**Hand-over after the visit: welding cobot with push-pull torch**

The customer builds aluminium frames in small batches and runs its own machines and repairs. It wants a six-axis welding cobot with a gas-cooled push-pull MIG torch, taught by hand at the torch. We expect 500 sets a year.

Arm
- Reach 1,300 mm. Payload 6 kg at full reach, on top of the torch and teaching unit.
- Tool flange to ISO 9409-1-50-4-M6.
- 1 m/s at the tool between seams.
- 30 kg at most, since two people move it between tables.
- The tables have four M12 threads on a 142 mm square, and 200 x 200 mm free for the foot.
- The cabinet supplies 48 V DC, 1,000 W at most.
- Apart from the torch's hose and the supply lead at the base, no cables outside: there is spatter everywhere.

Torch
- 400 A at 60% duty, no water.
- 1.2 mm aluminium wire at up to 22 m/min, from a push feeder 4 m away.
- Argon, 20 l/min, with 0.1 bar at the torch.
- It takes the M8 x 30 contact tips they stock.
- The front 150 mm, measured along the torch, stays within 30 mm diameter.

Safety and teaching
- The arm stops when the nozzle presses on something with 100 N.
- If power fails at standstill, the flange sinks 25 mm at most.
- With a gloved hand at the torch, the welder frees the arm, stores a point, marks a line or an arc, and runs wire forward and back.

Repairs
- The front end comes off by hand, without tools. When the same one is refitted, the wire's end returns within 0.5 mm, so taught seams still fit.
- The wire drive can be seen and cleared in place.
- Their own fitter changes a failed joint on site.

# The design

**1. What full reach asks of each axis**

The first case is the arm stretched level with 6 kg at the flange's face. I estimate 10.1 kg for the upper arm with its two joints, 3.8 for the forearm, 1.5 for each wrist link and 3.2 for the tool end.

- Shoulder: 9.81 x (10.1 x 0.305 + 3.8 x 0.94 + 1.5 x 1.2 + 1.5 x 1.27 + 9.2 x 1.305) = about 220 Nm.
- Elbow, by the same sum from its own axis: about 95 Nm.
- Wrist 1, with the torch turned outward: about 19 Nm. This pose is the worst for the others too: about 230 Nm at the shoulder and 100 at the elbow.

**2. Six joints in two sizes, with an offset wrist**

Link lengths of 610 and 590 mm plus a wrist offset of 105 mm give 1,305 mm from the shoulder's axis to the flange's.

A hollow wrist with the torch hose inside would be tidier. The hose is 39 mm thick, though, and even the large motor's rotor has only a 30 mm bore. The hose stays outside, and only the arm's own trunk runs inside.

Three joints are Ø120 and three Ø80. The fitter then learns one construction and stocks two sizes, plus the shoulder's own reducer.

**3. Gearing: one ratio fails at the shoulder**

| Axis | Motor x ratio x 0.75 | Asked |
|---|---|---|
| Waist, elbow | 2 Nm x 100 = 150 Nm | 100 Nm |
| Shoulder | 2 Nm x 160 = 240 Nm | 230 Nm |
| Wrists | 0.32 Nm x 100 = 24 Nm | 19 Nm |

At 100:1 the shoulder would have 150 Nm and could not lift the load. At 160:1 it turns at 120°/s, still 2.7 m/s at full reach. The strain wave reducers (size 32 and 20) bring their own crossed-roller bearings, which carry the next link.

**4. Holding the arm when power fails**

A disc brake stops without free travel, but needs a disc, armature and coil round the shaft. A star wheel caught by a sprung pin adds 4 mm to the large shaft and 3 mm to the small one.

Six teeth let the motor turn 60° at most. That is 0.375° at the shoulder and 0.6° elsewhere: 8.8 + 7.6 + 1.5 = about 18 mm at the flange, plus what it sinks while the pin drops.

Each star sits on a tolerance ring that slips at 2.2 Nm (wrist 0.4 Nm), so a stop at speed does not take the whole rotor's blow. It slips after a fall too: at the shoulder it holds 2.2 x 160 / 0.75 = 469 Nm, which adds 8.8 x 230 / (469 - 230) = 8.5 mm; elbow and wrist add 3.9 + 0.8. That makes about 31 mm, over the 25 allowed, so the stars need more teeth. The brake coils have their own supply core, so a sinking arm cannot feed them.

**5. Feeling a 100 N contact**

Each joint has one encoder on the rotor and one on a tube from the output. Their difference shows the reducer's wind-up, and the motor current gives a second reading. Across the nozzle, 555 mm from wrist 2's axis, that joint's 36 Nm peak gives out at 65 N. Along the flange's axis nothing yields so early, so the sensing must work there.

**6. Links and couplings**

The links are A356 castings that flare into their couplings. An extruded tube would need bonded ends, two more pieces and two more joints per link. The upper arm is Ø93 with a 4 mm wall: 230 Nm gives about 10 MPa.

An outside bolt flange would add a rim that catches the hose. Instead a spigot enters a socket, a dowel clocks it, and radial countersunk screws draw the shoulder tight. The large couplings have 18 M4: 4 x 230 / (18 x 0.104) = 490 N each. The forearm's 8 M4 carry more: 4 x 100 / (8 x 0.082) = 610 N. A silicone band covers them.

**7. Where the torch hangs**

The hose leaves the torch at its top, so the torch cannot hang straight under the flange. A 24 x 32 mm aluminium beam carries it to one side. Hung upright there with a straight neck, the wire's end would be 164 mm off the flange axis. Tilted by 15°, with a 22° bend in the neck, it is 52 mm off, so turning the flange moves it less.

The beam's flank holds six sealed buttons, one per teaching function, where the hand guides the torch. Its 37 x 9 mm tongue is the weak section: 100 N across the nozzle twists it with 34 Nm, about 40 MPa before the screw holes are counted, which must be done before release.

**8. Pulling soft wire**

A 24 V, 40 W gearmotor lies square to the wire in the housing's tail and drives a Ø20 roll directly. Geared 17:1, it turns at 2,220°/s, and the bottom of the roll's groove, where the wire bears, runs at 22.2 m/min. At 18:1 only the rim would reach 22 and the wire 21, so I give up 6% of the pull.

The spring gives 2.2 mm x 19 N/mm = 42 N on the lever. Arms of 33 and 14 mm turn that into 100 N on the wire. A ball bearing in the block, right behind the roll, keeps most of this force off the gearmotor. The clear window opens by 90°; then the bolt swings out and a torsion spring opens the lever.

**9. 400 A, kept away from the arm**

Current runs through a brass block, socket and plug, then a copper tube of 16 x 3.5 mm: 400 A / 137 mm² = 2.9 A/mm². A 10 mm laminate plate parts the block from motor and mount, and a PBT hub insulates the roll.

Gas follows the conductor's bore round the liner. The narrowest inlet is 3 mm: 20 l/min runs at 47 m/s there, a dynamic pressure of about 0.02 bar.

One hand nut holds the neck. A 3 mm key sets its angle. Key and plug play together move the wire's end by about 0.1 mm.

**Making, at 500 sets a year**

- Housings, links, base: A356, sand cast, machined at bores and faces, painted. Cores form the rooms for motors and trunk.
- Motor cases, shields, carriers, encoder tubes: 6061, turned, the carriers then milled. Output flanges: 7075, turned. Rotor shafts: 42CrMo4, turned and ground.
- Brake stars: C45, laser cut and hardened.
- Beam, adapter, torch mount: 6061, milled (the adapter turned first), tumbled, anodised.
- Torch shells, sleeve, collar: PA6-GF30 V0, moulded. Hand nut: glass-filled PPS, moulded. Window: polycarbonate. Joint caps: ASA. Walls are drafted.
- Current path: brass and copper, turned or milled; the neck's tubes are bent.
- Rolls: O1 tool steel, hardened and ground.
- Bought: motors, reducers, bearings, seals, encoders, solenoids, gearmotor, buttons, sockets, hose pack.

**Cables**

A five-core trunk carries supply, return, brake supply and bus from board to board through the hollow shafts. It is Ø6 as far as the elbow and Ø4 beyond. In each joint it twists between a clamping bush and a tie.

**Assembly and service**

1. Build each rotor and motor on the bench, slide them into the housing, add reducer, output, encoders and board, and run the joint in with its cap off.
2. Bolt the base to its plate and couple the joints and links outward, plugging in the trunk. Fit the band over each coupling.
3. Fit the tool flange, close the joints' caps, then fit the bracket with its wired keypad.
4. Build the torch on its insulating plate and close the shells round the hose's sleeve.
5. Screw the torch to the beam, plug in the neck, tighten the nut, and fit tip holder, tip, insulator and nozzle.

To change a joint, the fitter opens the caps, unplugs the trunk, rolls back the bands and takes out the radial screws. A dowel clocks each coupling; the new joint's encoder zero is then set.

**Check against the brief**

| Target | Verdict |
|---|---|
| Reach 1,300 mm | met, 1,305 |
| 6 kg at full reach | not shown: shoulder 230 of 240 Nm, only 4% on estimated masses and efficiency, with the hose carried by a balancer and the load's centre at the flange's face; to be weighed and measured, with a stronger motor if short; wrist 1 19 of 24 |
| ISO flange, M8 x 30 tips | met, four M6 on Ø50; holder tapped M8 |
| 1 m/s | met at full reach, 2.7, and down to 0.48 m from the shoulder's axis; closer in, the joints' combined speed is to be worked out |
| 30 kg | estimated 26.5 to 28; to be weighed |
| Foot in 200 x 200 mm, M12 on 142 | met, 176 x 176 |
| 48 V, 1,000 W | met, the controller holds 20 A, 960 W, and the brake supply adds 24 W |
| No outside cables but hose and supply | met; an arc-on lead from the beam would be one too many, so the cabinet gives that signal, told over the bus, and gets an isolated contact for it |
| 400 A at 60% | to be tested; the plug's insulation bears 155 °C, 10 more than the worst estimate |
| 22 m/min | not shown: 22.2 at the groove's bottom leaves 1% for slip; to be measured through the 4 m hose, with a faster motor if short |
| 20 l/min at 0.1 bar | to be tested |
| Front 150 mm within 30 mm | met, 25.6 at most over 170 mm |
| Stop at 100 N | to be tested |
| Sink 25 mm | missed by the sum, 31 plus the pin's delay; more teeth, then a test |
| Six teaching functions, gloved | one button each; use with gloves to be tested, as the heads are only 4 mm apart |
| Neck off by hand | met, one Ø57 nut |
| Neck back within 0.5 mm | to be tested, play about 0.1 |
| Wire drive seen and cleared in place | met, window opens 90°, lever 25° |
| Joint changed on site | met, 36 M4 or 12 M3 at its two couplings, with a new encoder zero |

Weak spots that stay open:
- The neck's plug may run at 100 to 145 °C. Phenolic laminate bears only 120 °C and PA6 130 °C, so for the 60% asked, the laminate is epoxy-glass of the 155 °C class and the hand nut glass-filled PPS, which cost more. A heat run must still confirm them, and show that the shells' PA6 rim, 0.2 mm off the neck's socket, stays below 130 °C; otherwise the shells need PPS or a wider bore.
- A large joint's brake pin dropping at full speed takes an estimated 3.1 kN. Pins, ears and screws are drawn for it; their stresses are still to be worked out, and stop tests must confirm.
- The joints have no hard stops; the encoders alone limit travel. The hose limits the flange to ±180° of its joint's ±360°. Mechanical stops or safety-rated limits must be added.
- The keypad's seal has only 0.6 mm of seat at the ends of its slot, which must be shortened.

design.py (build123d, millimetres) builds the pieces and their assembly, and ends with product, the parts list, where each made piece names the folder of its shop programs. Part 1 of 4:

FILE: design.py
"""Six-axis welding cobot, 1300 mm reach, with a teaching bracket and a gas-cooled push-pull MIG torch."""

from functools import cache
from math import atan2, cos, degrees, hypot, radians, sin, sqrt, tan
from types import SimpleNamespace as Sizes

from build123d import *


# ---------------------------------------------------------------- pose
WAIST, SHOULDER, ELBOW, WRIST_1, WRIST_2, WRIST_3 = 2, -5, 107, 29, 0, -8

# ---------------------------------------------------------------- threads and screws; all machine screws go in with medium thread locker
PITCH = {2: 0.4, 2.5: 0.45, 3: 0.5, 4: 0.7, 5: 0.8, 6: 1, 8: 1.25}
CLEAR = {2: 2.4, 2.5: 2.9, 3: 3.4, 4: 4.5, 5: 5.5, 6: 6.6, 8: 9}
HEAD = {2: 3.8, 2.5: 4.5, 3: 5.5, 4: 7, 5: 8.5, 6: 10, 8: 13}  # ISO 4762
KEY = {2: 1.5, 2.5: 2, 3: 2.5, 4: 3, 5: 4, 6: 5, 8: 6}
LEAD_IN, PRESS, BOND, SLIP, RELIEF = 0.5, 0.02, 0.05, 0.1, 1.5
DOWEL_PLAY, DOWEL_FLOAT = 0.02, 0.3  # the second dowel of a pair stands in an oblong hole: its play across, and its room each way along

# ---------------------------------------------------------------- link couplings: spigot, socket, a dowel in a slot and a row of radial screws under a band
BIG = Sizes(outer=114, seat=112, spigot=104, bore=88, depth=12, row=6, m=4, screws=18, screw=10, dowel=5)
MID = Sizes(outer=92, seat=90, spigot=82, bore=66, depth=12, row=6, m=4, screws=8, screw=10, dowel=5)
SLIM = Sizes(outer=76, seat=74, spigot=66, bore=54, depth=10, row=5, m=3, screws=6, screw=8, dowel=4)
SPIGOT_PLAY, DOWEL_L, DOWEL_SUNK = 0.05, 10, 6.5
DRAW = 0.15  # the countersinks lie so much deeper in the socket than the threads, so the screws' cones draw the shoulder tight
RADIAL_SUNK, BAND_WALL, BAND_LIP, BAND_STRETCH, NOSE = 0.3, 2, 0.6, 0.02, 1

# ---------------------------------------------------------------- connectors
XT30, PICO_LOCK = (22, 10.2, 5.2), (9.5, 9, 2)  # right-angle headers with their plugs in: length, width, height
XT30_PINS = (20.5, 5, 2.7)  # from the plug's rear, pitch, hole
PLUG_H = {"motor": 16.5, "brake": 8, "encoder": 6.3, "signal": 7.3}  # upright JST VH, PH, SH and GH with their plugs in
LYING_PLUG, TERMINAL_ENTRY = 1.6, (5.3, 5)  # a lead's height in a right-angle JST SH; a screw terminal's mouth, ahead of its pins and above the board
CABLE_BEND, CABLE_LOOP, TIE, BUSH_GRIP = 3.1, 3.4, (2.5, 0.8), 6  # radii in diameters; a cable tie's section; the length of a cable bush

# ---------------------------------------------------------------- joints; z runs from the socket's face toward the cap
ARM = Sizes(
    name="Arm", coupling=BIG, d=120, length=148, cap=10, cap_edge=3, branch_z=77, branch_x=74, blend=8, wall=4.5,
    # cup-type strain wave reducer, size 32, its screws, the lip seals round its grease and the wave generator's circlip (groove, thickness)
    gear_d=110, gear_z=(-4, 9, 50), ring_d=74, ring_pcd=60, cup_z=11.5, spline_d=84, cam_w=13, cam_hub=7, pilot_d=88, gear_pcd=100, m=5, screws=16, gear_screw=55, flange_screw=12,
    nose_seal=(22, 35, 6), case_seal=(25, 32, 4), circlip=(22.9, 1.2),
    # frameless motor with its rated and peak N m, and its case
    torque=(2, 2.65), case_d=88, case_z=(56, 92), stator_d=76, stator_z=(57, 83), coil=5, rotor_d=46, rotor_bore=30, shoulder=13,
    bearing=(25, 37, 7), race=(28.8, 33.2), bearing_z=(44, 88.1), shaft_bore=18, flat=0.8, tube=(16, 1.5), tube_bearing=(15, 24, 5), tube_race=17.9,
    snap_ring=(24.3, 2.2, 0.5), keeper_m=2.5,  # over the upper bearing: the ring's groove, width and thickness, and the screws' thread
    solenoid=(20, 12, 10), plunger=4, ear_t=4, solenoid_m=4, solenoid_screw=10,  # its hardened pin, ears and screws take the blow of the spinning star
    # brake, encoders and boards
    star_d=42, star_z=97.5, star_t=4, star_bore=26, slips_at=2.2, encoder_d=(28, 42), pillar_pcd=82, pillar_m=3, pillar=20, leg=28, carrier_screw=30, board_d=88,
    # trunk, motor cores of 1.5 mm2 and their bundle, and where they end on the board
    trunk=6, core=2.2, lead=5, plug=XT30, port=(-29, -1), tie_y=22, skew=12, pole_pitch=5.08, sockets={"motor": (5, -28), "brake": (-6, 33), "encoder": (25, 15)}, signals=((-36, 11), (35.5, 7)))
WRIST = Sizes(
    name="Wrist", coupling=SLIM, d=80, length=119, cap=27, cap_edge=11, branch_z=51, branch_x=54, blend=4, wall=4,
    # flat cup-type strain wave reducer, size 20, its screws, the lip seals round its grease and the wave generator's circlip (groove, thickness)
    gear_d=70, gear_z=(-3.5, 6, 26), ring_d=44, ring_pcd=36, cup_z=9, spline_d=53, cam_w=8, cam_hub=5.5, pilot_d=57, gear_pcd=64, m=3, screws=8, gear_screw=30, flange_screw=8,
    nose_seal=(15, 26, 6), case_seal=(17, 23, 3), circlip=(15.2, 1),
    # frameless motor with its rated and peak N m, and its case
    torque=(0.32, 0.48), case_d=58, case_z=(30, 60), stator_d=48, stator_z=(38, 52), coil=4, rotor_d=29, rotor_bore=20, shoulder=10,
    bearing=(17, 26, 5), race=(19.9, 23.1), bearing_z=(25, 58.1), shaft_bore=13.5, flat=0.4, tube=(12.5, 1.25), tube_bearing=(12, 21, 5), tube_race=14.9,
    snap_ring=(16.4, 1.4, 0.5), keeper_m=2,  # over the upper bearing: the ring's groove, width and thickness, and the screws' thread
    solenoid=(13, 9, 8), plunger=3, ear_t=1, solenoid_m=2, solenoid_screw=6,  # its hardened pin, ears and screws take the blow of the spinning star
    # brake, encoders and boards
    star_d=28, star_z=65, star_t=3, star_bore=17.5, slips_at=0.4, encoder_d=(19, 28), pillar_pcd=53, pillar_m=2.5, pillar=25, leg=18, carrier_screw=25, board_d=60,
    # trunk, motor cores of 0.34 mm2 and their bundle, and where they end on the board
    trunk=4, core=1.2, lead=3, plug=PICO_LOCK, port=(-19, 10), tie_y=14, skew=0, pole_pitch=3.96, sockets={"motor": (1, -22.5), "brake": (-1, 21), "encoder": (12.3, 11)}, signals=((-9, 6), (20, 14)))
FUSED_PORT = (-16, -1)  # the arm board's outlet for the thinner trunk, which the elbow uses
RATIO, SHOULDER_RATIO, EFFICIENCY = 100, 160, 0.75
SHIELD_T, BOARD_T, WEB, WAVE_GAP, STAR_TEETH, BRAKE_STROKE, PILLAR_STUD, SHIELD_SCREW = 3, 1.6, 4, 0.8, 6, 3, 6, 8
SHIELD_LIP, KEEPER_SCREW = 1.1, 5  # the lip under the rotor's upper bearing, and the length of the screws that clamp it
CARRIER_T, CARRIER_LIP, BOARD_LIFT, RING_T, TUBE_LEDGE, HEAT_PAD = 6, 1.5, 3.5, 4, 1, (22, 24)
CAP_WALL, CAP_SEAT, CAP_GAP, CAP_SUNK, CAP_SCREW, CORD = 2.1, 7, 0.3, 2, 8, 1.5  # the caps' seats and sunk screws
PILLAR_START, LEG_START, CARRIER_START, SHIELD_START, BRAKE_ANGLE, LEAD_ANGLE, SENSE_ANGLE = 60, 50, 40, 85, 120, 240, 20
for j in (ARM, WRIST):
    j.seam = j.length - j.cap
    j.cap_spigot = j.d - 2 * CAP_WALL - 2 * SLIP
    j.cap_seal = int(j.cap_spigot - 2.2)
    j.mouth = j.d - 2 * j.wall - 2
    j.flange_z = 1 - j.coupling.depth
    j.gear_nose = j.gear_pcd - HEAD[j.m] - 1.5
    j.hub_d, j.hub_z = j.bearing[1] + 6, j.bearing_z[0] - j.case_seal[2] - 1
    j.cam_z = (j.hub_z - 1 - j.cam_hub, j.hub_z - 1)
    j.seal_z = j.cup_z + 0.5 - j.nose_seal[2]
    j.shield_z = j.case_z[1] + SHIELD_T
    j.keeper_pcd, j.keeper_z = j.bearing[1] + 2 * j.keeper_m, j.bearing_z[1] + j.bearing[2]
    j.shaft_z = (j.seal_z - 1, j.star_z + j.star_t + RING_T)
    j.head_z = j.shaft_z[1] + RING_T + 1.5
    j.carrier_z = j.head_z + BOARD_T + CARRIER_T
    j.carrier_screw_z = j.case_z[1] - 2 * j.pillar_m + j.carrier_screw
    j.board_z = j.carrier_z + BOARD_LIFT
    j.board_top = j.board_z + BOARD_T
    j.shaft_end = j.bearing[0] - 1
    j.tube_seat, j.tube_bore = j.tube_bearing[0], j.tube[0] - 2 * j.tube[1]
    j.head_pcd = j.encoder_d[1] + 7
    j.lead_r = j.stator_d / 2 - 6
    j.brake_r = j.star_d / 2 + 1.5 + j.solenoid[0] / 2
    j.ear = j.solenoid[1] / 2 + j.solenoid_m + 0.5
    j.drop_x, j.bend = j.case_d / 2 + j.trunk / 2 + 1, CABLE_BEND * j.trunk

# ---------------------------------------------------------------- base and links
PLATE, PLATE_T, PLATE_CORNER, ANCHOR_SQUARE, ANCHOR_D = 176, 16, 10, 142, 13.5
BASE_H, FOOT_D, FOOT_T, BASE_PCD, BASE_TURN, SCALLOP_D, SCALLOP_PCD, BASE_PILOT = 70, 158, 12, 132, -10, 32, 146, 112
BASE_DOWEL = (8, 16)  # two, between the screws
INLET_Z, INLET_Y, INLET_M = 30, 61, 20  # supply socket at the back
UPPER_ARM, UPPER_D, UPPER_WALL, UPPER_FLARES = 610, 93, 4, (105, 65)
FOREARM, FORE_D, FORE_WALL, FORE_FLARES = 590, 66, 3.5, (90, 50)
ELBOW_D, ELBOW_L, ELBOW_Z, ELBOW_X, ELBOW_EDGE, ELBOW_WALL = 116, 122, 62, 72, 12, 4
UPPER_L = UPPER_ARM - 2 * ARM.branch_x
FORE_L = FOREARM - ELBOW_X - WRIST.branch_x

# ---------------------------------------------------------------- tool flange; z as in the last joint
TOOL_SEAM, TOOL_RING, TOOL_FACE, TOOL_BORE, TOOL_PCD = -29, -36, -42, 59, 71
ISO_D, ISO_PCD, ISO_RECESS, ISO_PIN = 63, 50, 31.5, 6  # ISO 9409-1-50-4-M6
BUTTON_Z, BUTTON_ANGLES, SOCKET_ANGLE = -16.5, (50, -50), 180
LIGHTS, LIGHT_START, LIGHT_W, LIGHT_T, LIGHT_FITTED, LIGHT_D = 6, 20, 15, 3, 2.4, 64
TOOL_DOWEL, TOOL_DOWEL_START = (4, 8), 39
TOOL_BOARD_D, TOOL_BOARD_PCD, TOOL_BOARD_LIFT, TOOL_BOARD_HOLE = 54, 44, 3, 9.5
TOOL_PORT_Y, KEYPAD_PORT_Y, TOOL_PLUG_R = -CABLE_BEND * WRIST.trunk, 7, 22  # where the leads enter their plugs
CONTACT_M, CONTACT_L, CONTACT_SEAT = 8, 6, (10.5, 1.5)  # the keypad's contacts in the middle of flange and adapter
TOOL_TOP = TOOL_SEAM + TOOL_BOARD_LIFT + BOARD_T

# ---------------------------------------------------------------- teaching bracket; origin on the adapter's lower face, x toward the torch
ADAPTER_D, ADAPTER_T, ADAPTER_FLAT, ADAPTER_PANEL, ADAPTER_PANEL_DEPTH = 70, 18, 32, ((-5.5, 5.5), (7, 14)), 0.6
BEAM_W, BEAM_H, BEAM_SLOPE, BEAM_X, BEAM_EDGE = 24, 32, 55, 12, 2
BEAM_SCREWS, BEAM_PINS, BEAM_LEAD_X = [(x, y) for x in (6, 23) for y in (-7.5, 7.5)], [(14.5, -8), (14.5, 8)], 26.5
LEAD_WAY = (5, 12)  # width and depth
BEAM_PIN_DEPTH = 5  # in the adapter
KEYS, KEY_FIRST, KEY_PITCH, KEY_M, KEY_BODY = 6, 35, 16.5, 10, 12
PANEL_W, PANEL_T, PANEL_SCREW_V, GASKET_W, GASKET_T, GASKET_FITTED, KEY_SLOT = 22, 3, 8, 20.2, 1, 0.8, 11
KEY_LEAD_END = (38, 0, -5)  # where the keypad's lead enters its plug, behind the key board
TORCH_X, TORCH_Z, TORCH_TILT = 164, -119, 15

# ---------------------------------------------------------------- torch; z up the wire from the housing's top, x toward the window
TONGUE_Y, TONGUE_X, TONGUE_Z, TONGUE_HOLES = 9, (-75, -38), (-23, 14), [(-47, 7), (-47, -14), (-67, -4)]
TONGUE_BLEND = 2
# two dowels in each of the three joints from beam to block, so that the wire's tip comes back to its place
TONGUE_DOWEL, TORCH_DOWEL, TONGUE_PINS, MOUNT_PINS, BLOCK_PINS = (4, 8), (3, 8), [(-59, 7), (-58, -15)], [(8.5, -30), (-9, -36)], [(-9, -57), (10, -82.5)]
MOUNT_T, MOUNT_FOOT, WING_Y, WING_Z, MOUNT_SCREWS = 12, (-47, -25), 21.5, (-39, -26.5), [(-5.5, -30), (-5.5, -42), (16, -32.5)]
SHELL_Y, SHELL_FRONT, SHELL_BOTTOM, SHELL_WALL, SHELL_EDGE, SHELL_CORNER, DRAFT = 30, 28.5, -105, 2.5, 3.5, 8, 1
SHUT_OFF, ROOF_FILLET, CHIN_FILLET, CATCH_LEDGE = 3, 1.25, 0.9, 2  # the lean of edges along which the mould's halves shut, the inside corners and the rib under the catch
TAIL_X, TAIL_Z = -97, (-88, -50)
ROOF = [(49, 0), (57, -8), (75, -17.5), (98, -26), (110, -39), (134, -46)]
CHIN = [(62, SHELL_BOTTOM - 3), (68, -100), (84, -92), (116, -88.5)]
SHELL_RING, SHELL_BORE = 44, 28.4
SPIGOT_D, SPIGOT_FLANGE, SPIGOT_Z, PINCH = 45, 47.4, (-5.7, -3.7), 0.08  # the rear sleeve's foot between the shells
SPIGOT_KEY = 6  # a rib in each shell stands in a notch of that foot, and takes the hose's twist
SHELL_SCREWS, PLATE_SCREWS = [(14, -23), (-17, -19), (-90.5, -69), (-19.5, -93)], [(-20, -36), (-20, -64)]
WINDOW_Z, WINDOW_BACK, WINDOW_CORNERS, HINGE, KNUCKLE_Y, WINDOW_GAP = (-88, -34), -7, (8, 17), (24.5, -92.5), 20, 0.3
HINGE_BORE, CATCH_Z, CATCH_D, CATCH_X = 3.3, -43, 11, (21, 25.5)
SLEEVE_D, SLEEVE_Z, SLEEVE_RIBS, COLLAR_TOP, SLEEVE_M, HOSE_D = 49, (26, 52), 18, 77, 44, 39
HOSE_BEND, HOSE_LEAN, HOSE_TOWARD = 150, 20, -55
ROLL_D, ROLL_W, ROLL_Z, ROLL_CAP, WIRE, GROOVE_R, GROOVE_DEPTH, GROOVE_FLANK = 20, 6, -69, 9, 1.2, 0.65, 0.45, 25
CAP_HEX, CAP_NOSE, CAP_BORE, IDLER_DOME = 10, 8, 4.5, 2.5
IDLER_SEAT, IDLER_HEAD, BONDED_PIN = 12.993, 6.6, 3.03
BLOCK_X, BLOCK_Y, BLOCK_Z, POCKET_X, POCKET_Z = (-15, 17), (-23, 25), (-99, -42), -5, (-80, -56)
LEVER_X, PIVOT, LEVER_BACK, LEVER_TOP, LEVER_BAY, FORK_BAY, LEVER_OPEN = (5.5, 15.5), (-19, -83), -14.5, (-11, -5.5, -44), (-8, -88.5), (4.5, -4.5), 25
BOLT_X, BOLT_Y, BOLT_Z, KNOB_D, KNOB_Y, CUP_D, TIGHTER = 12, 18.5, -50, 14, (-26.5, -19), 8.5, 3  # TIGHTER: turns left to set
BOLT_SLOT, EYE_D, RELEASE, FORK_SEAT = 5.8, 8, 18, 8.3
THRUST = Sizes(bore=4.2, tail=5.5, flange=12.5, cone=118, rim=0.7, lift=0.3)  # the pressure sleeve; the shut lever lifts it off the bolt's eye
OPENER = Sizes(wire=0.7, r=4.6, pitch=0.8, sweep=830, free=40, start=230, legs=(9, 10), x=17.8, bend=1, tang=2.5, hole=(1, 3.5))  # the lever's torsion spring: 23 N mm shut, 9 open
GAS, STUD, BARREL, SOCKET_SPIGOT = (-9, -3), (-2, 11.5), (11.5, 15.5), 24
STUD_PIN = (12, 12)  # diameter and depth
INSULATOR_X, INSULATOR_Y, INSULATOR_Z, BLOCK_SCREWS = (-25, -15), (-21, 25.5), (-86, -24.5), [(-16, -52), (-16, -74), (20, -48)]
FEED_MOTOR_D, FEED_MOTOR_L, FEED_PCD, FEED_SHAFT, HUB_HEX = 32, 61, 26, 6, 10
ROLL_BEARING, ROLL_RACE, ROLL_SHOULDER = (12, 18, 4), 13.9, 16  # a 6701 in the block takes the idler's force off the gearmotor
HUB_SEAT, HUB_RECESS = -8, 8.5  # where the hub bears on the shaft's collar, and the recess that takes the collar
GUIDE_D, GUIDE_L, GUIDE_HEAD, GUIDE_GAP, GUIDE_MOUTH, LINER_D = 6, 20, (8, 6), 7, 4.4, 4
FUNNEL = 60  # the cones that lead wire and liner in
NUT_D, NUT_ROOT, NUT_RIBS, NUT_Z, NUT_M, SKIRT_D, SKIRT_Z = 57, 51, 16, (-132, -110), 40, 35, (-161, -137)
SOCKET_FACE, PLUG_D, PLUG_FLANGE, NECK_KEY_R, BRASS_D, BRASS_Z = -118, 18, 34, 13, 30, (-178, -170)
NECK_KEY, NECK_KEY_HOLE, NECK_KEY_PROUD = (3, 14), 3.03, 9  # the key must be in its hole before the nut's 8 of thread can catch
JACKET, CONDUCTOR, NECK_APEX, NECK_BEND, NECK_RADIUS = (20, 1), (16, 3.5), -284, 22, 60
JACKET_ENDS, CONDUCTOR_ENDS = (-143, 28), (-122, 30)  # from z on the wire to a distance past the apex
SEAT_D, SEAT_S, NOZZLE_M, NOZZLE_D, NOZZLE_TAPER, NOZZLE_END, NOZZLE_BORE = 25, (16, 30, 38), 22, 24.5, 50, (19, 64), 15
TIP_S, TIP_L, TIP_M, TIP_THREAD, TIP_D, TIP_MOUTH = 43, 30, 8, 9, 10, 5.4  # contact tip M8 x 30
HOLDER_THREAD, HOLDER_MOUTH, HOLDER_TAP = 11.5, 8.4, TIP_THREAD + 1.5
ROLL_Y = ROLL_D / 2
FROM_BASE, FROM_TOP = (Align.CENTER, Align.CENTER, Align.MIN), (Align.CENTER, Align.CENTER, Align.MAX)


# ================================================================ sketches, holes and patterns
def outline(corners, plane=Plane.XY):
    """A closed sketch through corners (x, y); a third number rounds the corner, or chamfers it if negative."""
    ends = []
    for k, corner in enumerate(corners):
        here, size = Vector(*corner[:2]), corner[2] if len(corner) > 2 else 0
        back, on = ((Vector(*corners[i % len(corners)][:2]) - here).normalized() for i in (k - 1, k + 1))
        half = radians(back.get_angle(on)) / 2
        run = size / tan(half) if size > 0 else -size
        ends.append((here + back * run, here + (back + on).normalized() * (size / sin(half) - size) if size > 0 else None, here + on * run))
    with BuildSketch(plane) as sketch:
        with BuildLine():
            for (start, middle, end), following in zip(ends, ends[1:] + ends[:1]):
                if middle is not None:
                    ThreePointArc(start, middle, end)
                elif (end - start).length > 1e-6:
                    Line(start, end)
                if (following[0] - end).length > 1e-6:
                    Line(end, following[0])
        make_face()
    return sketch.sketch


def half_section(corners):
    """The sketch of a round piece, from corners (diameter, z)."""
    return outline([(c[0] / 2, *c[1:]) for c in corners], Plane.XZ)


def ring_section(bore, d, z0, z1, edge=0):
    return half_section([(bore, z0, -edge * bool(bore)), (d, z0, -edge), (d, z1, -edge), (bore, z1, -edge * bool(bore))])


def relieved(m, shoulder, way):
    """The corners of the relief that a fine thread, which runs along way in z, ends in at its shoulder."""
    return [(m, shoulder - way * RELIEF), (m - 1.4, shoulder - way * RELIEF), (m - 1.4, shoulder)][::way]


def cone_depth(wide, narrow, angle=FUNNEL):
    return (wide - narrow) / 2 / tan(radians(angle / 2))


def rectangle(u, v, plane=Plane.XY, corner=0):
    return outline([(u[0], v[0], corner), (u[1], v[0], corner), (u[1], v[1], corner), (u[0], v[1], corner)], plane)


def side(y):
    """The plane of (x, z) at y; it faces -y."""
    return Plane.XZ.offset(-y)


def front(x):
    """The plane of (y, z) at x; it faces +x."""
    return Plane.YZ.offset(x)


def facing(at, way):
    return Location(Plane(at, z_dir=way))


def polar(r, angle, z=0):
    return (r * cos(radians(angle)), r * sin(radians(angle)), z)


def bolt_circle(pcd, count, z, start=0, down=False):
    return [Pos(polar(pcd / 2, start + 360 * k / count, z)) * Rot(180 * down, 0, 0) for k in range(count)]


def radial(r, angle, z):
    return Rot(0, 0, angle) * Pos(r, 0, z) * Rot(0, 90, 0)


def coupling_screws(c, d, deeper=0):
    """The places of a coupling's radial screws on diameter d, with the socket's face at z = 0."""
    return [radial(d / 2, 360 * (k + 0.5) / c.screws, -c.row - deeper) for k in range(c.screws)]


class Drilled(BasePartObject):
    """A hole down -z: blind ones end in the drill's point; seat is a counterbore (d, depth), sink a countersink."""

    def __init__(self, d, depth, blind=False, seat=None, sink=0, above=0, core=None):
        mouth = [(seat[0], above), (seat[0], -seat[1]), (d, -seat[1])] if seat else [(sink, above), *[(sink, 0)] * bool(above), (d, (d - sink) / 2)] if sink else [(d, above)]
        last, bottom = core or (d, depth)
        steps = [(d, -depth), *([(last, -depth), (last, -bottom)] if core else []), (0, -bottom - blind * last / 2 * tan(radians(20)))]
        super().__init__(Solid.revolve(half_section([(0, above), *mouth, *steps]).face(), 360, Axis.Z), mode=Mode.SUBTRACT)


class Tapped(Drilled):
    """A blind metric thread, with its core hole drilled two pitches deeper."""

    def __init__(self, m, depth, above=0):
        super().__init__(m, depth, blind=True, above=above, core=(round(m - PITCH[m], 1 if m > 3 else 2) + 0.05 * (m == 8), depth + round(2 * PITCH[m], 1)))


def dowel_depth(length):
    return length / 2 + 0.3


class DowelHole(Drilled):
    """Reamed blind for one half of a dowel pin."""

    def __init__(self, d, length):
        super().__init__(d, dowel_depth(length), blind=True, core=(d - 0.2, length / 2 + 1.2))


def oblong(d, pair, up):
    """The sketch of the oblong hole for the second of a pair of dowels; it points at the first, in a face that looks along up."""
    first, second = map(Vector, pair)
    with BuildSketch(Plane(second, first - second, up)) as sketch:
        SlotCenterToCenter(2 * DOWEL_FLOAT, d + DOWEL_PLAY)
    return sketch.sketch


def dowel_slot(c, past=1):
    return rectangle((c.spigot / 2 - past, c.seat / 2 + past), (-c.dowel / 2, c.dowel / 2))


def slot_depth(c):
    return c.row + c.dowel / 2 + 0.5


def socket_features(c, at):
    """Band seat, bore, dowel slot and countersunk holes of a coupling's socket, cut into the piece being built."""
    revolve(at * ring_section(c.seat, c.outer + 30, -c.depth, 1), Axis(at.position, at.z_axis.direction), mode=Mode.SUBTRACT)
    revolve(at * half_section([(0, -c.depth), (c.spigot, -c.depth), (c.spigot, -LEAD_IN), (c.spigot + 2 * LEAD_IN, 0), (0, 0)]), Axis(at.position, at.z_axis.direction), mode=Mode.SUBTRACT)
    with Locations(*[at * place for place in coupling_screws(c, c.seat - 2 * RADIAL_SUNK, DRAW)]):
        Drilled(CLEAR[c.m], (c.seat - c.spigot) / 2 + 1, sink=2.24 * c.m + 2 * RADIAL_SUNK, above=1)
    extrude(at * dowel_slot(c), -slot_depth(c), dir=at.z_axis.direction, mode=Mode.SUBTRACT)


def spigot_holes(c, at):
    with Locations(*[at * place for place in coupling_screws(c, c.spigot)]):
        Drilled(c.m, (c.spigot - c.bore) / 2 + 1)
    with Locations(at * radial(c.spigot / 2, 0, -c.row)):
        Drilled(c.dowel, (c.spigot - c.bore) / 2 + 1)


def branch_of(j):
    """The socket at the end of a housing's side branch."""
    return Pos(j.branch_x, 0, j.branch_z) * Rot(0, 90, 0)


# ================================================================ standard parts
@cache
def cap_screw(m, length):
    with BuildPart() as screw:
        revolve(half_section([(0, -length), (m, -length, -0.12 * m), (m, 0), (HEAD[m], 0), (HEAD[m], m, -0.1 * m), (0, m)]), Axis.Z)
        with BuildSketch(Plane.XY.offset(m)):
            RegularPolygon(KEY[m] / 2, 6, major_radius=False)
        extrude(amount=-0.55 * m, mode=Mode.SUBTRACT)
    return screw.part


@cache
def sunk_screw(m, length):
    with BuildPart() as screw:
        revolve(half_section([(0, -length), (m, -length, -0.1 * m), (m, -0.62 * m), (2.24 * m, 0), (0, 0)]), Axis.Z)
        with BuildSketch():
            RegularPolygon(0.32 * m, 6, major_radius=False)
        extrude(amount=-0.44 * m, mode=Mode.SUBTRACT)
    return screw.part


@cache
def set_screw(m, length):
    with BuildPart() as screw:
        revolve(ring_section(0, m, -length, 0, 0.15 * m), Axis.Z)
        with BuildSketch():
            RegularPolygon(m / 4, 6, major_radius=False)
        extrude(amount=-0.55 * m, mode=Mode.SUBTRACT)
    return screw.part


def button_screw(m, length):
    with BuildPart() as screw:
        revolve(half_section([(0, -length), (m, -length, -0.12 * m), (m, 0), (1.9 * m, 0), (1.9 * m, 0.55 * m, 0.45 * m), (0, 0.55 * m)]), Axis.Z)
        with BuildSketch(Plane.XY.offset(0.55 * m)):
            RegularPolygon(0.32 * m, 6, major_radius=False)
        extrude(amount=-0.35 * m, mode=Mode.SUBTRACT)
    return screw.part


def large_pan_screw(m, length):  # DIN 921
    head, height = 2 * m + 2, 0.6 * m
    with BuildPart() as screw:
        revolve(half_section([(0, -length), (m, -length, -0.12 * m), (m, 0), (head, 0), (head, height, 0.2 * m), (0, height)]), Axis.Z)
        with BuildSketch(Plane.XY.offset(height)):
            Rectangle(m / 4, head + 1)
        extrude(amount=-height / 2, mode=Mode.SUBTRACT)
    return screw.part


def tapping_screw(d, length):
    with BuildPart() as screw:
        revolve(half_section([(0, -length), (0.2 * d, -length), (d, 0.8 * d - length), (d, 0), (1.9 * d, 0), (1.9 * d, 0.82 * d, 0.35 * d), (0, 0.82 * d)]), Axis.Z)
    return screw.part


@cache
def plain_ring(bore, d, length, edge=0):
    """Dowel pins, magnets, spacers and bearing rings."""
    with BuildPart() as ring:
        revolve(ring_section(bore, d, 0, length, edge), Axis.Z)
    return ring.part


def ball_bearing(bore, outer, width, race):
    """Its inner ring with the row of balls, and its outer ring with their track."""
    row = lambda d, play: [(d, 0.3 * width - play), (d + 1.5, 0.3 * width - play), (d + 1.5, 0.7 * width + play), (d, 0.7 * width + play)]
    with BuildPart() as inner:
        revolve(half_section([(bore, 0), (race, 0), *row(race, 0), (race, width), (bore, width)]), Axis.Z)
    with BuildPart() as ring:
        revolve(half_section([(outer, 0, -0.3), (race + 0.2, 0), *row(race + 0.2, BOND), (race + 0.2, width), (outer, width, -0.3)]), Axis.Z)
    return inner.part, ring.part


def o_ring(bore, cord):
    with BuildPart() as ring:
        Torus((bore + cord) / 2, cord / 2)
    return ring.part


def pillar(m, length, stud):
    """A hexagon spacer, male below and female above."""
    with BuildPart() as spacer:
        with BuildSketch():
            RegularPolygon(m - 0.5, 6, major_radius=False)
        extrude(amount=length)
        Cylinder(m / 2, stud, align=FROM_TOP)
        with Locations((0, 0, length)):
            Drilled(m, min(7, length - 0.5))
    return spacer.part


def panel_part(m, behind, head_d, head_h, hollow=0):
    """A push button or round socket that screws into a wall whose face is z = 0."""
    with BuildPart() as part:
        top = [(hollow, head_h), (hollow, 1), (0, 1)] if hollow else [(head_d - 3, head_h), (head_d - 3, head_h - 0.5), (head_d - 4, head_h - 0.5), (head_d - 4, head_h + 0.5, 0.4), (0, head_h + 0.5)]
        revolve(half_section([(0, -behind), (m, -behind, -0.3), (m, 0), (head_d, 0), (head_d, head_h, -0.4), *top]), Axis.Z)
    return part.part


# ================================================================ joints
def gear_screws(j, z):
    return bolt_circle(j.gear_pcd, j.screws, z, 180 / j.screws, down=True)


def housing_skin(j, z0, z1, reach):
    """Barrel and side branch with the blend between them."""
    with BuildPart() as skin:
        with Locations((0, 0, j.branch_z)):
            Cylinder(j.d / 2, 2 * j.length, rotation=(0, 0, 180))
        with Locations(branch_of(j) * Pos(0, 0, 20)):
            Cylinder(j.coupling.outer / 2, j.branch_x + 20, align=FROM_TOP)
        fillet([e for e in skin.edges() if e.geom_type not in (GeomType.LINE, GeomType.CIRCLE)], j.blend)
        extrude(rectangle((-j.d, reach), (-j.d, j.d), Plane.XY.offset(z0)), z1 - z0, mode=Mode.INTERSECT)
    return skin.part


def housing_room(j, stock=0, prints=0):
    """The cored room; stock is left on the bores that are machined, and prints carry the core."""
    inner, ledge, top = j.d - 2 * j.wall, j.case_z[0], j.seam + CAP_SEAT
    nose, waist = j.gear_d + 2 * SLIP - 2 * stock, j.case_d + 0.4
    ramp = ledge + j.shoulder - 14 * stock / (inner - waist)
    with BuildPart() as room:
        with Locations(branch_of(j) * Pos(0, 0, prints)):
            Cylinder(j.coupling.spigot / 2 - 1.5, j.branch_x + prints, align=FROM_TOP)
        Cylinder(j.d / 2 - 0.5, ledge + j.shoulder + 2, align=FROM_BASE, rotation=(0, 0, 180), mode=Mode.SUBTRACT)
        revolve(Rot(0, 0, 180) * half_section([(0, NOSE - prints), (nose, NOSE - prints), (nose, ledge - stock, stock), (waist - 2 * stock, ledge - stock, stock), (waist - 2 * stock, ramp, stock),
                                               (inner, ledge + j.shoulder + 7, 3), (inner, j.seam - 4), (j.mouth - 2 * stock, j.seam - 3 + stock), (j.mouth - 2 * stock, top + prints), (0, top + prints)]), Axis.Z)
    return room.part


def housing(j):
    top = j.seam + CAP_SEAT
    with BuildPart() as part:
        add(housing_skin(j, NOSE, top, j.branch_x))
        add(housing_room(j), mode=Mode.SUBTRACT)
        socket_features(j.coupling, branch_of(j))
        # spigot for the cap, with a groove that squeezes the O-ring by a fifth
        s = j.cap_spigot
        revolve(half_section([(j.d + 9, j.seam), (s, j.seam), (s, j.seam + 4), (s - 2.2, j.seam + 4),
                              (s - 2.2, j.seam + 6), (s, j.seam + 6), (s, top - LEAD_IN), (s - 2 * LEAD_IN, top), (j.d + 9, top)]), Axis.Z, mode=Mode.SUBTRACT)
        revolve(half_section([(j.gear_d - 2, NOSE), (j.gear_d + 2 * SLIP + 2 * LEAD_IN, NOSE), (j.gear_d - 2, NOSE + 1 + SLIP + LEAD_IN)]), Axis.Z, mode=Mode.SUBTRACT)
        with Locations(*gear_screws(j, j.case_z[0])):
            Tapped(j.m, j.gear_z[1] + j.gear_screw - j.case_z[0] + 2 * PITCH[j.m])
    return part.part


def cap(j):
    """Slides over the housing's O-ring and is screwed to the spacers on the drive board; z = 0 at the seam."""
    inner, lean, foot = j.d - 2 * CAP_WALL, 2 * j.cap * tan(radians(DRAFT)), j.board_top + j.pillar - j.seam
    with BuildPart() as part:
        revolve(half_section([(0, j.cap), (j.d - lean, j.cap, j.cap_edge), (j.d, CAP_GAP), (inner, CAP_GAP, -LEAD_IN), (inner - lean, j.cap - CAP_WALL, max(j.cap_edge - CAP_WALL, 0.5)), (0, j.cap - CAP_WALL)]), Axis.Z)
        with BuildSketch(Plane.XY.offset(foot)):
            with PolarLocations(j.pillar_pcd / 2, 3, PILLAR_START):
                Circle(j.pillar_m + 1.7)
        extrude(amount=j.cap - 1 - foot, taper=-DRAFT)
        with Locations(*bolt_circle(j.pillar_pcd, 3, j.cap, PILLAR_START)):
            Drilled(CLEAR[j.pillar_m] + 0.2, j.cap - foot, seat=(2 * j.pillar_m + 0.6, CAP_SUNK))
    return part.part


def band(c):  # drawn as moulded, 2 % under its seat
    with BuildPart() as part:
        bore, outer = c.seat * (1 - BAND_STRETCH), c.seat + 2 * BAND_WALL
        revolve(half_section([(bore, -c.depth), (outer, -c.depth), (outer - 0.5, BAND_LIP, 0.6), (c.seat, BAND_LIP), (c.seat, 0), (bore, -1)]), Axis.Z)
    return part.part


def output_flange(j):
    c, face, top = j.coupling, j.gear_z[0], j.gear_z[1] - j.m - 1
    spigot, pilot, recess = c.spigot - SPIGOT_PLAY, j.ring_d + BOND, j.gear_nose + 1
    with BuildPart() as part:
        revolve(half_section([(j.tube_bore, j.flange_z, -LEAD_IN), (spigot, j.flange_z, -LEAD_IN), (spigot, 0), (j.gear_d - 1, 0), (j.gear_d - 1, top, -0.3), (recess, top, -0.3), (recess, face + 1.5),
                              (pilot, face + 1.5, -0.3), (pilot, face), (j.tube_seat, face, -0.3), (j.tube_seat, j.flange_z + TUBE_LEDGE), (j.tube_bore, j.flange_z + TUBE_LEDGE)]), Axis.Z)
        with Locations(*bolt_circle(j.ring_pcd, j.screws, j.flange_z, down=True)):
            Drilled(CLEAR[j.m], face - j.flange_z, seat=(HEAD[j.m] + 0.5, face - WEB - j.flange_z))
        with Locations(*coupling_screws(c, c.spigot)):
            Tapped(c.m, c.screw - 2)
        with Locations(radial(c.spigot / 2, 0, -c.row)):
            DowelHole(c.dowel, 2 * DOWEL_SUNK)
    return part.part


def tube_shoulders(j):
    """Where the tube's two turned seats end: clear of the flange, and under the output's encoder ring."""
    return j.gear_z[0] + 0.5, j.head_z - 1 - RING_T


def encoder_tube(j):  # pressed into the flange, it runs in a bearing at its far end and carries the output's angle and the trunk through the rotor
    d, start, (low, high) = j.tube[0], j.flange_z + TUBE_LEDGE, tube_shoulders(j)
    tight, sliding = j.tube_seat + 2 * PRESS, j.tube_seat - PRESS / 2
    with BuildPart() as part:
        revolve(half_section([(j.tube_bore, start, -0.3), (tight, start, -0.3), (tight, low), (d, low), (d, high), (sliding, high), (sliding, j.carrier_z, -0.3), (j.tube_bore, j.carrier_z, -0.3)]), Axis.Z)
    return part.part


def case_screws(j, z):
    """Three hold the end shield, and three the carrier on it."""
    return bolt_circle(j.pillar_pcd, 3, z, SHIELD_START) + bolt_circle(j.pillar_pcd, 3, z, CARRIER_START)


def motor_case(j):
    bore, outer, width = j.bearing
    face, (ledge, end), seat, pilot, lip = j.gear_z[2], j.case_z, j.bearing_z[0], j.pilot_d - 0.03, j.case_seal[1]
    with BuildPart() as part:
        revolve(half_section([(lip, j.hub_z, -0.3), (j.hub_d, j.hub_z, -0.3), (j.hub_d, face - 2), (pilot, face - 2, -LEAD_IN), (pilot, face), (j.gear_d, face, -LEAD_IN), (j.gear_d, ledge, -LEAD_IN), (j.case_d, ledge), (j.case_d, end, -0.3),
                              (j.stator_d + BOND, end, -0.3), (j.stator_d + BOND, j.stator_z[0]), (j.stator_d - 3, j.stator_z[0]), (j.stator_d - 3, seat + width, 0.4), (outer, seat + width, -LEAD_IN),
                              (outer, seat - WAVE_GAP), (lip, seat - WAVE_GAP)]), Axis.Z)
        with Locations(*gear_screws(j, face)):
            Drilled(CLEAR[j.m], ledge - face)
        with Locations(*case_screws(j, end)):
            Tapped(j.pillar_m, 2 * j.pillar_m + 1)
    return part.part


def brake_screws(j, z):
    return [Rot(0, 0, BRAKE_ANGLE) * Pos(j.brake_r, way * j.ear, z) for way in (-1, 1)]


def keeper_screws(j, z):
    return bolt_circle(j.keeper_pcd, 3, z, PILLAR_START)


def end_shield(j):  # its bearing takes the wave generator's thrust both ways: the outer ring stands a tenth proud, and three screw heads clamp it to the lip
    end, seat, outer, lip = j.case_z[1], j.bearing_z[1], j.bearing[1] - PRESS / 2, j.race[1] + 0.8
    foot, hub_d = seat - SHIELD_LIP, j.keeper_pcd + 2 * j.keeper_m
    hub = [(hub_d, foot, -0.3), (hub_d, end - SHIELD_T)] if j is ARM else []
    with BuildPart() as part:
        revolve(half_section([(lip, foot, -0.3), *hub, (j.stator_d, end - SHIELD_T, -LEAD_IN), (j.stator_d, end), (j.case_d, end), (j.case_d, j.shield_z, -0.3),
                              (outer, j.shield_z, -LEAD_IN), (outer, seat), (lip, seat)]), Axis.Z)
        with Locations(*keeper_screws(j, j.shield_z)):
            Drilled(j.keeper_m, j.shield_z - foot)
        with Locations(*case_screws(j, j.shield_z)):
            Drilled(CLEAR[j.pillar_m], SHIELD_T)
        with Locations(*brake_screws(j, j.shield_z)):
            Drilled(j.solenoid_m, 2 * SHIELD_T)
        with Locations(polar(j.lead_r, LEAD_ANGLE, j.shield_z)):
            Drilled(j.lead + 2, 2 * SHIELD_T)
    return part.part


def d_section(j, play):
    """The shaft's ends: round, with a flat on +x."""
    with BuildSketch() as sketch:
        Circle(j.shaft_end / 2 + play)
        with Locations((j.shaft_end / 2 - j.flat + play, 0)):
            Rectangle(5, j.shaft_end, align=(Align.MIN, Align.CENTER), mode=Mode.SUBTRACT)
    return sketch.sketch


def shaft_ends(j):
    """The stretches with a flat: under the wave generator, and under the encoder ring."""
    return (j.cam_z[0] - j.circlip[1] - 2, j.cam_z[1]), (j.star_z + j.star_t, j.shaft_z[1])


def circlip_groove(j):
    return j.cam_z[0] - j.circlip[1] - SLIP, j.cam_z[0]


def snap_ring_groove(j):
    return j.keeper_z, j.keeper_z + j.snap_ring[2] + SLIP


def rotor_shaft(j):  # its nose runs on through the reducer's cup into a lip seal
    bore, outer, width = j.bearing
    (start, cam), star, end = shaft_ends(j)[0], j.star_z, shaft_ends(j)[1][1]
    first, second, magnet = j.bearing_z[0] + width, j.bearing_z[1], j.stator_z[0] - 1
    seat, abutment, body = bore + PRESS / 2, j.race[0] - 0.8, j.rotor_bore - BOND
    with BuildPart() as part:
        revolve(half_section([(j.shaft_bore, j.shaft_z[0], -0.2), (j.nose_seal[0], j.shaft_z[0], -0.4), (j.nose_seal[0], start), (j.shaft_end, start + LEAD_IN),
                              (j.shaft_end, cam), (seat, cam, -0.3), (seat, first), (abutment, first), (abutment, magnet - 3), (body + 3, magnet - 3), (body + 3, magnet), (body, magnet),
                              (body, j.stator_z[1] + 0.5), (abutment, j.stator_z[1] + 1), (abutment, second), (seat, second), (seat, star, -0.3), (j.shaft_end, star), (j.shaft_end, end, -0.3), (j.shaft_bore, end, -0.3)]), Axis.Z)
        revolve(ring_section(j.circlip[0], bore, *circlip_groove(j)), Axis.Z, mode=Mode.SUBTRACT)  # DIN 471
        revolve(ring_section(j.snap_ring[0], outer, *snap_ring_groove(j)), Axis.Z, mode=Mode.SUBTRACT)  # light single-turn retaining ring
        for z0, z1 in shaft_ends(j):
            extrude(rectangle((j.shaft_end / 2 - j.flat, bore), (-bore, bore), Plane.XY.offset(z0)), z1 - z0, mode=Mode.SUBTRACT)
    return part.part


def brake_star(j):  # sits on a tolerance ring, which slips when the pin drops in at speed
    root, tip = j.star_d / 2 - 3, j.star_d / 2
    with BuildPart() as part:
        with BuildSketch():
            Circle(root)
            with PolarLocations(0, STAR_TEETH, 180 / STAR_TEETH):
                Rectangle(tip, j.star_d / 7, align=(Align.MIN, Align.CENTER))
            Circle(j.star_bore / 2, mode=Mode.SUBTRACT)
        extrude(amount=j.star_t)
    return part.part


def lead_ways(j, sense_r):
    """(inner end, width) of the open slots for the motor's cores, the brake lead and the encoder lead."""
    return [(Rot(0, 0, angle) * Pos(r, 0), width) for r, angle, width in ((j.lead_r, LEAD_ANGLE, round(3 * j.core + 0.95)), (j.brake_r, BRAKE_ANGLE, 4), (sense_r, SENSE_ANGLE, 4))]


def open_slot(j, end, width):
    return end * Pos(j.d / 4, 0) * SlotCenterToCenter(j.d / 2, width, mode=Mode.PRIVATE)


def carrier_slots(j):
    return lead_ways(j, j.encoder_d[1] / 2 + 1.5)


def carrier_legs(j):
    with BuildSketch() as sketch:
        with PolarLocations(0, 3, LEG_START):
            Rectangle(j.d, j.leg, align=(Align.MIN, Align.CENTER))
    return sketch.sketch


def encoder_carrier(j):  # centred on the end shield; it holds the tube's bearing and the read heads, and takes the drive board's heat to the motor case
    d, room, pilot, seat = j.case_d + 3, j.case_d - 4 * j.pillar_m, j.case_d + PRESS, j.tube_bearing[1] - PRESS / 2
    foot, under, floor = j.shield_z - CARRIER_LIP, j.carrier_z - CARRIER_T, j.carrier_z - j.tube_bearing[2]
    with BuildPart() as part:
        revolve(half_section([(pilot, foot, -0.3), (d, foot, -0.3), (d, j.carrier_z), (seat, j.carrier_z, -0.3), (seat, floor), (seat - 2, floor), (seat - 2, under), (room, under), (room, j.shield_z), (pilot, j.shield_z)]), Axis.Z)
        with BuildSketch(Plane.XY.offset(foot)):
            Circle(d / 2 + 1)
            add(carrier_legs(j), mode=Mode.SUBTRACT)
        extrude(amount=under - foot, mode=Mode.SUBTRACT)
        with BuildSketch(Plane.XY.offset(j.carrier_z)):
            with PolarLocations(j.pillar_pcd / 2, 3, PILLAR_START):
                Circle(j.pillar_m + 0.5)
        extrude(amount=BOARD_LIFT)
        with BuildSketch(Plane.XY.offset(under)):
            for end, width in carrier_slots(j):
                add(open_slot(j, end, width))
        extrude(amount=CARRIER_T, mode=Mode.SUBTRACT)
        extrude(rectangle((j.pillar_pcd / 2 - 1, j.d), (-j.d, j.d)), j.length, mode=Mode.SUBTRACT)  # way for the trunk
        with Locations(*bolt_circle(j.pillar_pcd, 3, j.carrier_z, CARRIER_START)):
            Drilled(CLEAR[j.pillar_m], j.carrier_z - j.shield_z, seat=(HEAD[j.pillar_m] + 0.5, j.carrier_z - j.carrier_screw_z))
        with Locations(*bolt_circle(j.pillar_pcd, 3, j.board_z, PILLAR_START)):
            Tapped(j.pillar_m, PILLAR_STUD - 1)
        with Locations(*bolt_circle(j.head_pcd, 3, j.carrier_z, PILLAR_START)):
            Drilled(2, CARRIER_T)
    return part.part


def trunk_ports(j):
    """Where the trunks from the shaft and from the branch enter their plugs on a drive board; x runs into the plug."""
    return [Pos(j.port) * Rot(0, 0, -90), Pos(j.drop_x, 0) * Rot(0, 0, 180 + j.skew) * Pos(j.bend, 0)]


FUSED_AT, TOOL_PORT = Pos(FUSED_PORT) * Rot(0, 0, -90), Pos(0, TOOL_PORT_Y) * Rot(0, 0, -90)


def drive_board(j):  # its slots are open, so it lifts out past the leads and their plugs
    trunk_way = (trunk_ports(j)[1] * Rot(0, 0, 180) * Pos(j.trunk / 2 + 2, 0), j.trunk + 2)
    with BuildPart() as part:
        with BuildSketch():
            Circle(j.board_d / 2 + 1)
            with PolarLocations(j.pillar_pcd / 2, 3, PILLAR_START):
                Circle((j.pillar_m + 0.2) / 2, mode=Mode.SUBTRACT)
            Circle(j.tube_bore / 2 + 0.5, mode=Mode.SUBTRACT)
            for end, width in lead_ways(j, j.pillar_pcd / 2) + [trunk_way]:
                add(open_slot(j, end, width), mode=Mode.SUBTRACT)
            with Locations((j.port[0], j.tie_y)):
                with GridLocations(j.trunk + TIE[1], 1, 2, 1):
                    Circle(1.4, mode=Mode.SUBTRACT)
            if j.plug == XT30:
                with Locations(*[port * Pos(XT30_PINS[0], way * XT30_PINS[1] / 2) for port in trunk_ports(j) for way in (-1, 1)]):
                    Circle(XT30_PINS[2] / 2, mode=Mode.SUBTRACT)
        extrude(amount=BOARD_T)
    return part.part


# ---- bought parts of a joint
def circular_spline(j):
    """The reducer's fixed part: the rigid ring with the outer ring of the crossed-roller bearing."""
    face, ring, back = j.gear_z
    with BuildPart() as part:
        revolve(half_section([(j.ring_d + 0.4, face + 2), (j.gear_nose, face + 2, -LEAD_IN), (j.gear_nose, ring), (j.gear_d, ring, -LEAD_IN), (j.gear_d, back, -LEAD_IN), (j.pilot_d, back), (j.pilot_d, back - 2.5),
                              (j.spline_d, back - 2.5), (j.spline_d, j.cup_z - 0.5), (j.ring_d + 0.4, j.cup_z - 0.5)]), Axis.Z)
        with Locations(*gear_screws(j, ring)):
            Drilled(CLEAR[j.m], back - ring)
    return part.part


def flexspline(j):
    """The reducer's output: the cup with the inner ring of the crossed-roller bearing."""
    face, ring, back = j.gear_z
    with BuildPart() as part:
        revolve(half_section([(j.nose_seal[1], face, -LEAD_IN), (j.ring_d, face, -0.3), (j.ring_d, j.cup_z), (j.spline_d - 0.4, j.cup_z), (j.spline_d - 0.4, back - 3), (j.spline_d - 2, back - 3), (j.spline_d - 2, j.cup_z + 1), (j.nose_seal[1], j.cup_z + 1)]), Axis.Z)
        with Locations(*bolt_circle(j.ring_pcd, j.screws, face, down=True)):
            Drilled(j.m, 2 * j.m)
    return part.part


def wave_generator(j):
    (hub, web), end = j.cam_z, j.gear_z[2] - 3
    start, boss = end - j.cam_w, j.shaft_end + 8
    with BuildPart() as part:
        revolve(half_section([(0, hub), (boss, hub), (boss, start), (j.spline_d - 2.2, start, -0.3), (j.spline_d - 2.2, end, -0.3), (j.hub_d + 3, end), (j.hub_d + 3, web), (0, web)]), Axis.Z)
        extrude(d_section(j, PRESS / 4), end, mode=Mode.SUBTRACT)
    return part.part


def lip_seal(bore, d, width):
    """Its hollow side, which faces the grease, is up."""
    with BuildPart() as part:
        revolve(half_section([(bore + 0.6, 0), (d + BOND, 0, -0.3), (d + BOND, width, -0.3), (d - 1.6, width), (d - 1.6, 1), (bore + 2.2, 1), (bore + 2.2, width - 0.4), (bore + 0.6, width - 0.4), (bore, width - 0.8), (bore, width - 1.2)]), Axis.Z)
    return part.part


def circlip(groove, thickness):
    with BuildPart() as part:
        with BuildSketch():
            with Locations((-0.5, 0)):
                Circle(0.6 * groove)
            with Locations(polar(groove / 2 + 2, 18), polar(groove / 2 + 2, -18)):
                Circle(1.8)
                Circle(0.85, mode=Mode.SUBTRACT)
            Circle(groove / 2, mode=Mode.SUBTRACT)
            Rectangle(groove, groove / 5, align=(Align.MIN, Align.CENTER), mode=Mode.SUBTRACT)
        extrude(amount=thickness)
    return part.part


def snap_ring(groove, width, thickness):
    """It has no lugs, so it touches a thin bearing's inner ring alone."""
    with BuildPart() as part:
        with BuildSketch():
            Circle(groove / 2 + width)
            Circle(groove / 2, mode=Mode.SUBTRACT)
            Rectangle(groove, groove / 5, align=(Align.MIN, Align.CENTER), mode=Mode.SUBTRACT)
        extrude(amount=thickness)
    return part.part


@cache
def cable_tie(span, d):
    """Goes round a cable of diameter d that lies along y on a board, and through the board; z = 0 on the board."""
    (width, t), top = TIE, d + 0.2
    with BuildPart() as part:
        for by, mode in ((t, Mode.ADD), (0, Mode.SUBTRACT)):
            x, low, bow = span / 2 + by, -BOARD_T - by, d / 2 + by - 0.1
            extrude(outline([(-x, low, 0.4 + by), (x, low, 0.4 + by), (x, top + by, bow), (-x, top + by, bow)], side(0)), width / 2, both=True, mode=mode)
        with Locations((0, 0, top + t / 2)):
            Box(3.5, width + 2, 3.5, align=FROM_BASE)
    return part.part


def connector(length, width, height):
    """A right-angle header with its plug in, from the plug's rear along x."""
    with BuildPart() as part:
        Box(length, width, height, align=(Align.MIN, Align.CENTER, Align.MIN))
        chamfer(part.edges().filter_by(Axis.X).group_by(Axis.Z)[-1], height / 5)
    return part.part

def stator(j):
    (z0, z1), bore, slots = j.stator_z, j.rotor_d + 1, 12
    coil_r, coil_l = (bore + j.stator_d - 3) / 4, (j.stator_d - bore) / 2 - 4
    with BuildPart() as part:
        revolve(ring_section(bore, j.stator_d, z0, z1), Axis.Z)
        with BuildSketch(Plane.XY.offset(z0 - j.coil)):
            with PolarLocations(coil_r, slots):
                RectangleRounded(coil_l, bore / 4.2, 1.5)
        extrude(amount=z1 - z0 + 2 * j.coil)
    return part.part


def solenoid_frame(j):
    """Along x, centred on its middle, the plunger's bore open toward -x; the ears take its two screws."""
    length, width, height = j.solenoid
    with BuildPart() as part:
        Box(length, width, height, align=FROM_BASE)
        Box(2 * j.solenoid_m + 1, 2 * (j.ear + j.solenoid_m), j.ear_t, align=FROM_BASE)
        with Locations((0, j.ear, j.ear_t), (0, -j.ear, j.ear_t)):
            Drilled(CLEAR[j.solenoid_m], j.ear_t)
        with Locations(facing((-length / 2, 0, j.star_z + j.star_t / 2 - j.shield_z), (-1, 0, 0))):
            Drilled(j.plunger + SLIP, length - 2)
    return part.part


def lead_grommet(j):
    """Lines the motor lead's hole in the end shield; z = 0 under its head."""
    bore, neck, head, depth = j.lead + 0.2, j.lead + 2, j.lead + 3.4, 2 * SHIELD_T
    with BuildPart() as part:
        revolve(half_section([(bore, -depth - 0.6), (neck, -depth - 0.6), (neck + 0.6, -depth), (neck, -depth), (neck, 0), (head, 0), (head, 1, 0.4), (bore, 1)]), Axis.Z)
    return part.part


def ring_screws(j):
    """Where the set screws of the rotor's and the output's encoder ring bear; a key reaches both through the side branch."""
    return radial(j.shaft_end / 2 - j.flat, 0, j.shaft_z[1] - 1.5), radial(j.tube_seat / 2, 0, tube_shoulders(j)[1] + 1.5)


def motor_encoder_ring(j):
    hub, step = shaft_ends(j)[1]
    inner, outer = j.encoder_d
    with BuildPart() as part:
        revolve(half_section([(0, hub), (j.star_d - 7, hub), (j.star_d - 7, hub + 1), (outer, hub + 1), (outer, j.head_z - 1), (inner + 2, j.head_z - 1), (inner + 2, step), (0, step)]), Axis.Z)
        extrude(d_section(j, PRESS / 2), step, mode=Mode.SUBTRACT)
        for place, d in zip(ring_screws(j), (2, CLEAR[2])):
            with Locations(place * Pos(0, 0, outer / 2)):
                Drilled(d, outer / 2 + 1)
    return part.part


def output_encoder_ring(j):
    with BuildPart() as part:
        revolve(Rot(0, 0, 180) * ring_section(j.tube_seat, j.encoder_d[0], tube_shoulders(j)[1], j.head_z - 1), Axis.Z)
        with Locations(ring_screws(j)[1] * Pos(0, 0, 10)):
            Drilled(2, 11)
    return part.part


def encoder_head(j):
    """One board with both read heads; countersunk screws centre its three ears."""
    with BuildPart() as part:
        with BuildSketch():
            Circle(j.encoder_d[1] / 2 + 1.5)
            with PolarLocations(j.head_pcd / 4, 3, PILLAR_START):
                SlotCenterToCenter(j.head_pcd / 2, 7)
            Circle(j.tube_seat / 2 + 0.5, mode=Mode.SUBTRACT)
        extrude(amount=BOARD_T)
        with Locations(*bolt_circle(j.head_pcd, 3, 0, PILLAR_START, down=True)):
            Drilled(CLEAR[2], BOARD_T, sink=4.5)
    return part.part


def make_arm_housing(): return housing(ARM)
def make_arm_cap(): return cap(ARM)
def make_arm_output_flange(): return output_flange(ARM)
def make_arm_encoder_tube(): return encoder_tube(ARM)
def make_arm_motor_case(): return motor_case(ARM)
def make_arm_end_shield(): return end_shield(ARM)
def make_arm_rotor_shaft(): return rotor_shaft(ARM)
def make_arm_brake_star(): return brake_star(ARM)
def make_arm_encoder_carrier(): return encoder_carrier(ARM)
def make_arm_drive_board(): return drive_board(ARM)
def make_wrist_housing(): return housing(WRIST)
def make_wrist_cap(): return cap(WRIST)
def make_wrist_output_flange(): return output_flange(WRIST)
def make_wrist_encoder_tube(): return encoder_tube(WRIST)
def make_wrist_motor_case(): return motor_case(WRIST)
def make_wrist_end_shield(): return end_shield(WRIST)
def make_wrist_rotor_shaft(): return rotor_shaft(WRIST)
def make_wrist_brake_star(): return brake_star(WRIST)
def make_wrist_encoder_carrier(): return encoder_carrier(WRIST)
def make_wrist_drive_board(): return drive_board(WRIST)
def make_arm_band(): return band(BIG)
def make_elbow_band(): return band(MID)
def make_wrist_band(): return band(SLIM)


# ================================================================ base and links
def make_base_plate():
    with BuildPart() as part:
        with BuildSketch():
            RectangleRounded(PLATE, PLATE, PLATE_CORNER)
        extrude(amount=PLATE_T)
        chamfer(part.edges().group_by(Axis.Z)[-1], 1)
        with Locations((0, 0, PLATE_T)):
            with GridLocations(ANCHOR_SQUARE, ANCHOR_SQUARE, 2, 2):
                Drilled(ANCHOR_D, PLATE_T)  # M12 anchor bolts
            with PolarLocations(BASE_PCD / 2, 4, BASE_TURN):
                Drilled(8, PLATE_T)
            Drilled(BASE_PILOT, 4)  # locates the base
            with PolarLocations(BASE_PCD / 2, 2, BASE_TURN + 45):
                DowelHole(*BASE_DOWEL)
    return part.part


def base_outside():
    top = BASE_H - BIG.depth
    return [(FOOT_D, 0), (FOOT_D - 1, FOOT_T, 3), (ARM.d + 8, FOOT_T + 7, 22), (ARM.d + 1, FOOT_T + 30, 60), (ARM.d, top)]


def base_inside():
    return [(BIG.spigot - 3, BASE_H - BIG.depth), (BIG.spigot - 3, -3)]


def base_oblong():
    return oblong(BASE_DOWEL[0], [place.position for place in bolt_circle(BASE_PCD, 2, 0, BASE_TURN + 45)], (0, 0, -1))


def make_base():
    with BuildPart() as part:
        revolve(half_section([(BASE_PILOT - 2 * SLIP, -3, -LEAD_IN), (BASE_PILOT - 2 * SLIP, 0), *base_outside(), (BIG.seat, BASE_H - BIG.depth), (BIG.seat, BASE_H), (BIG.spigot - 3, BASE_H), base_inside()[1]]), Axis.Z)
        socket_features(BIG, Pos(0, 0, BASE_H))
        with Locations(*bolt_circle(SCALLOP_PCD, 4, BASE_H, BASE_TURN)):
            Drilled(SCALLOP_D, BASE_H - FOOT_T)
        with Locations(*bolt_circle(BASE_PCD, 4, FOOT_T, BASE_TURN)):
            Drilled(CLEAR[8], FOOT_T, seat=(14, 6))
        with Locations(*bolt_circle(BASE_PCD, 1, 0, BASE_TURN + 45, down=True)):
            DowelHole(*BASE_DOWEL)
        extrude(base_oblong(), -dowel_depth(BASE_DOWEL[1]), mode=Mode.SUBTRACT)
        with Locations(radial(INLET_Y, BASE_TURN + 135, INLET_Z)):
            Drilled(INLET_M, 14, seat=(26, 0.5), above=15)
    return part.part


def tube_outside(length, d, root, tip, flares):
    """A link's outside between its two shoulders: it flares to each coupling in an S."""
    def flare(c, run):
        rise = (c.outer - d) / 2
        return [(c.outer, 1), (c.outer, 0.13 * run, 0.3 * run * run / rise * 0.2), (d, 0.62 * run, 0.3 * run * run / rise)]
    return flare(root, flares[0]) + [(p[0], length - p[1], *p[2:]) for p in flare(tip, flares[1])[::-1]]


def tube_inside(length, d, wall, root, tip, flares):
    def flare(c, run):
        return [(c.bore, 4), (c.outer - 2 * wall - 5, 0.18 * run, 4), (d - 2 * wall, 0.62 * run, 30)]
    return flare(root, flares[0]) + [(p[0], length - p[1], *p[2:]) for p in flare(tip, flares[1])[::-1]]


def link_tube(length, d, wall, root, tip, flares, tip_turn=0):
    def spigot(c):
        return [(c.bore, 1 - c.depth), (c.spigot - SPIGOT_PLAY, 1 - c.depth, -LEAD_IN), (c.spigot - SPIGOT_PLAY, 0), (c.seat - 1, 0), (c.seat - 1, 1)]
    far = [(p[0], length - p[1], *p[2:]) for p in spigot(tip)[::-1]]
    with BuildPart() as part:
        revolve(half_section(spigot(root) + tube_outside(length, d, root, tip, flares) + far + tube_inside(length, d, wall, root, tip, flares)[::-1]), Axis.Z)
        spigot_holes(root, Pos())
        spigot_holes(tip, Pos(0, 0, length) * Rot(180, 0, tip_turn))
    return part.part


UPPER_TUBE = (UPPER_L, UPPER_D, UPPER_WALL, BIG, BIG, UPPER_FLARES)
FORE_TUBE = (FORE_L, FORE_D, FORE_WALL, MID, SLIM, FORE_FLARES)
ELBOW_BRANCH = Pos(ELBOW_X, 0, -ELBOW_Z) * Rot(0, 90, 0)


def make_upper_arm():
    return link_tube(*UPPER_TUBE)


def make_forearm():
    return link_tube(*FORE_TUBE, tip_turn=180)
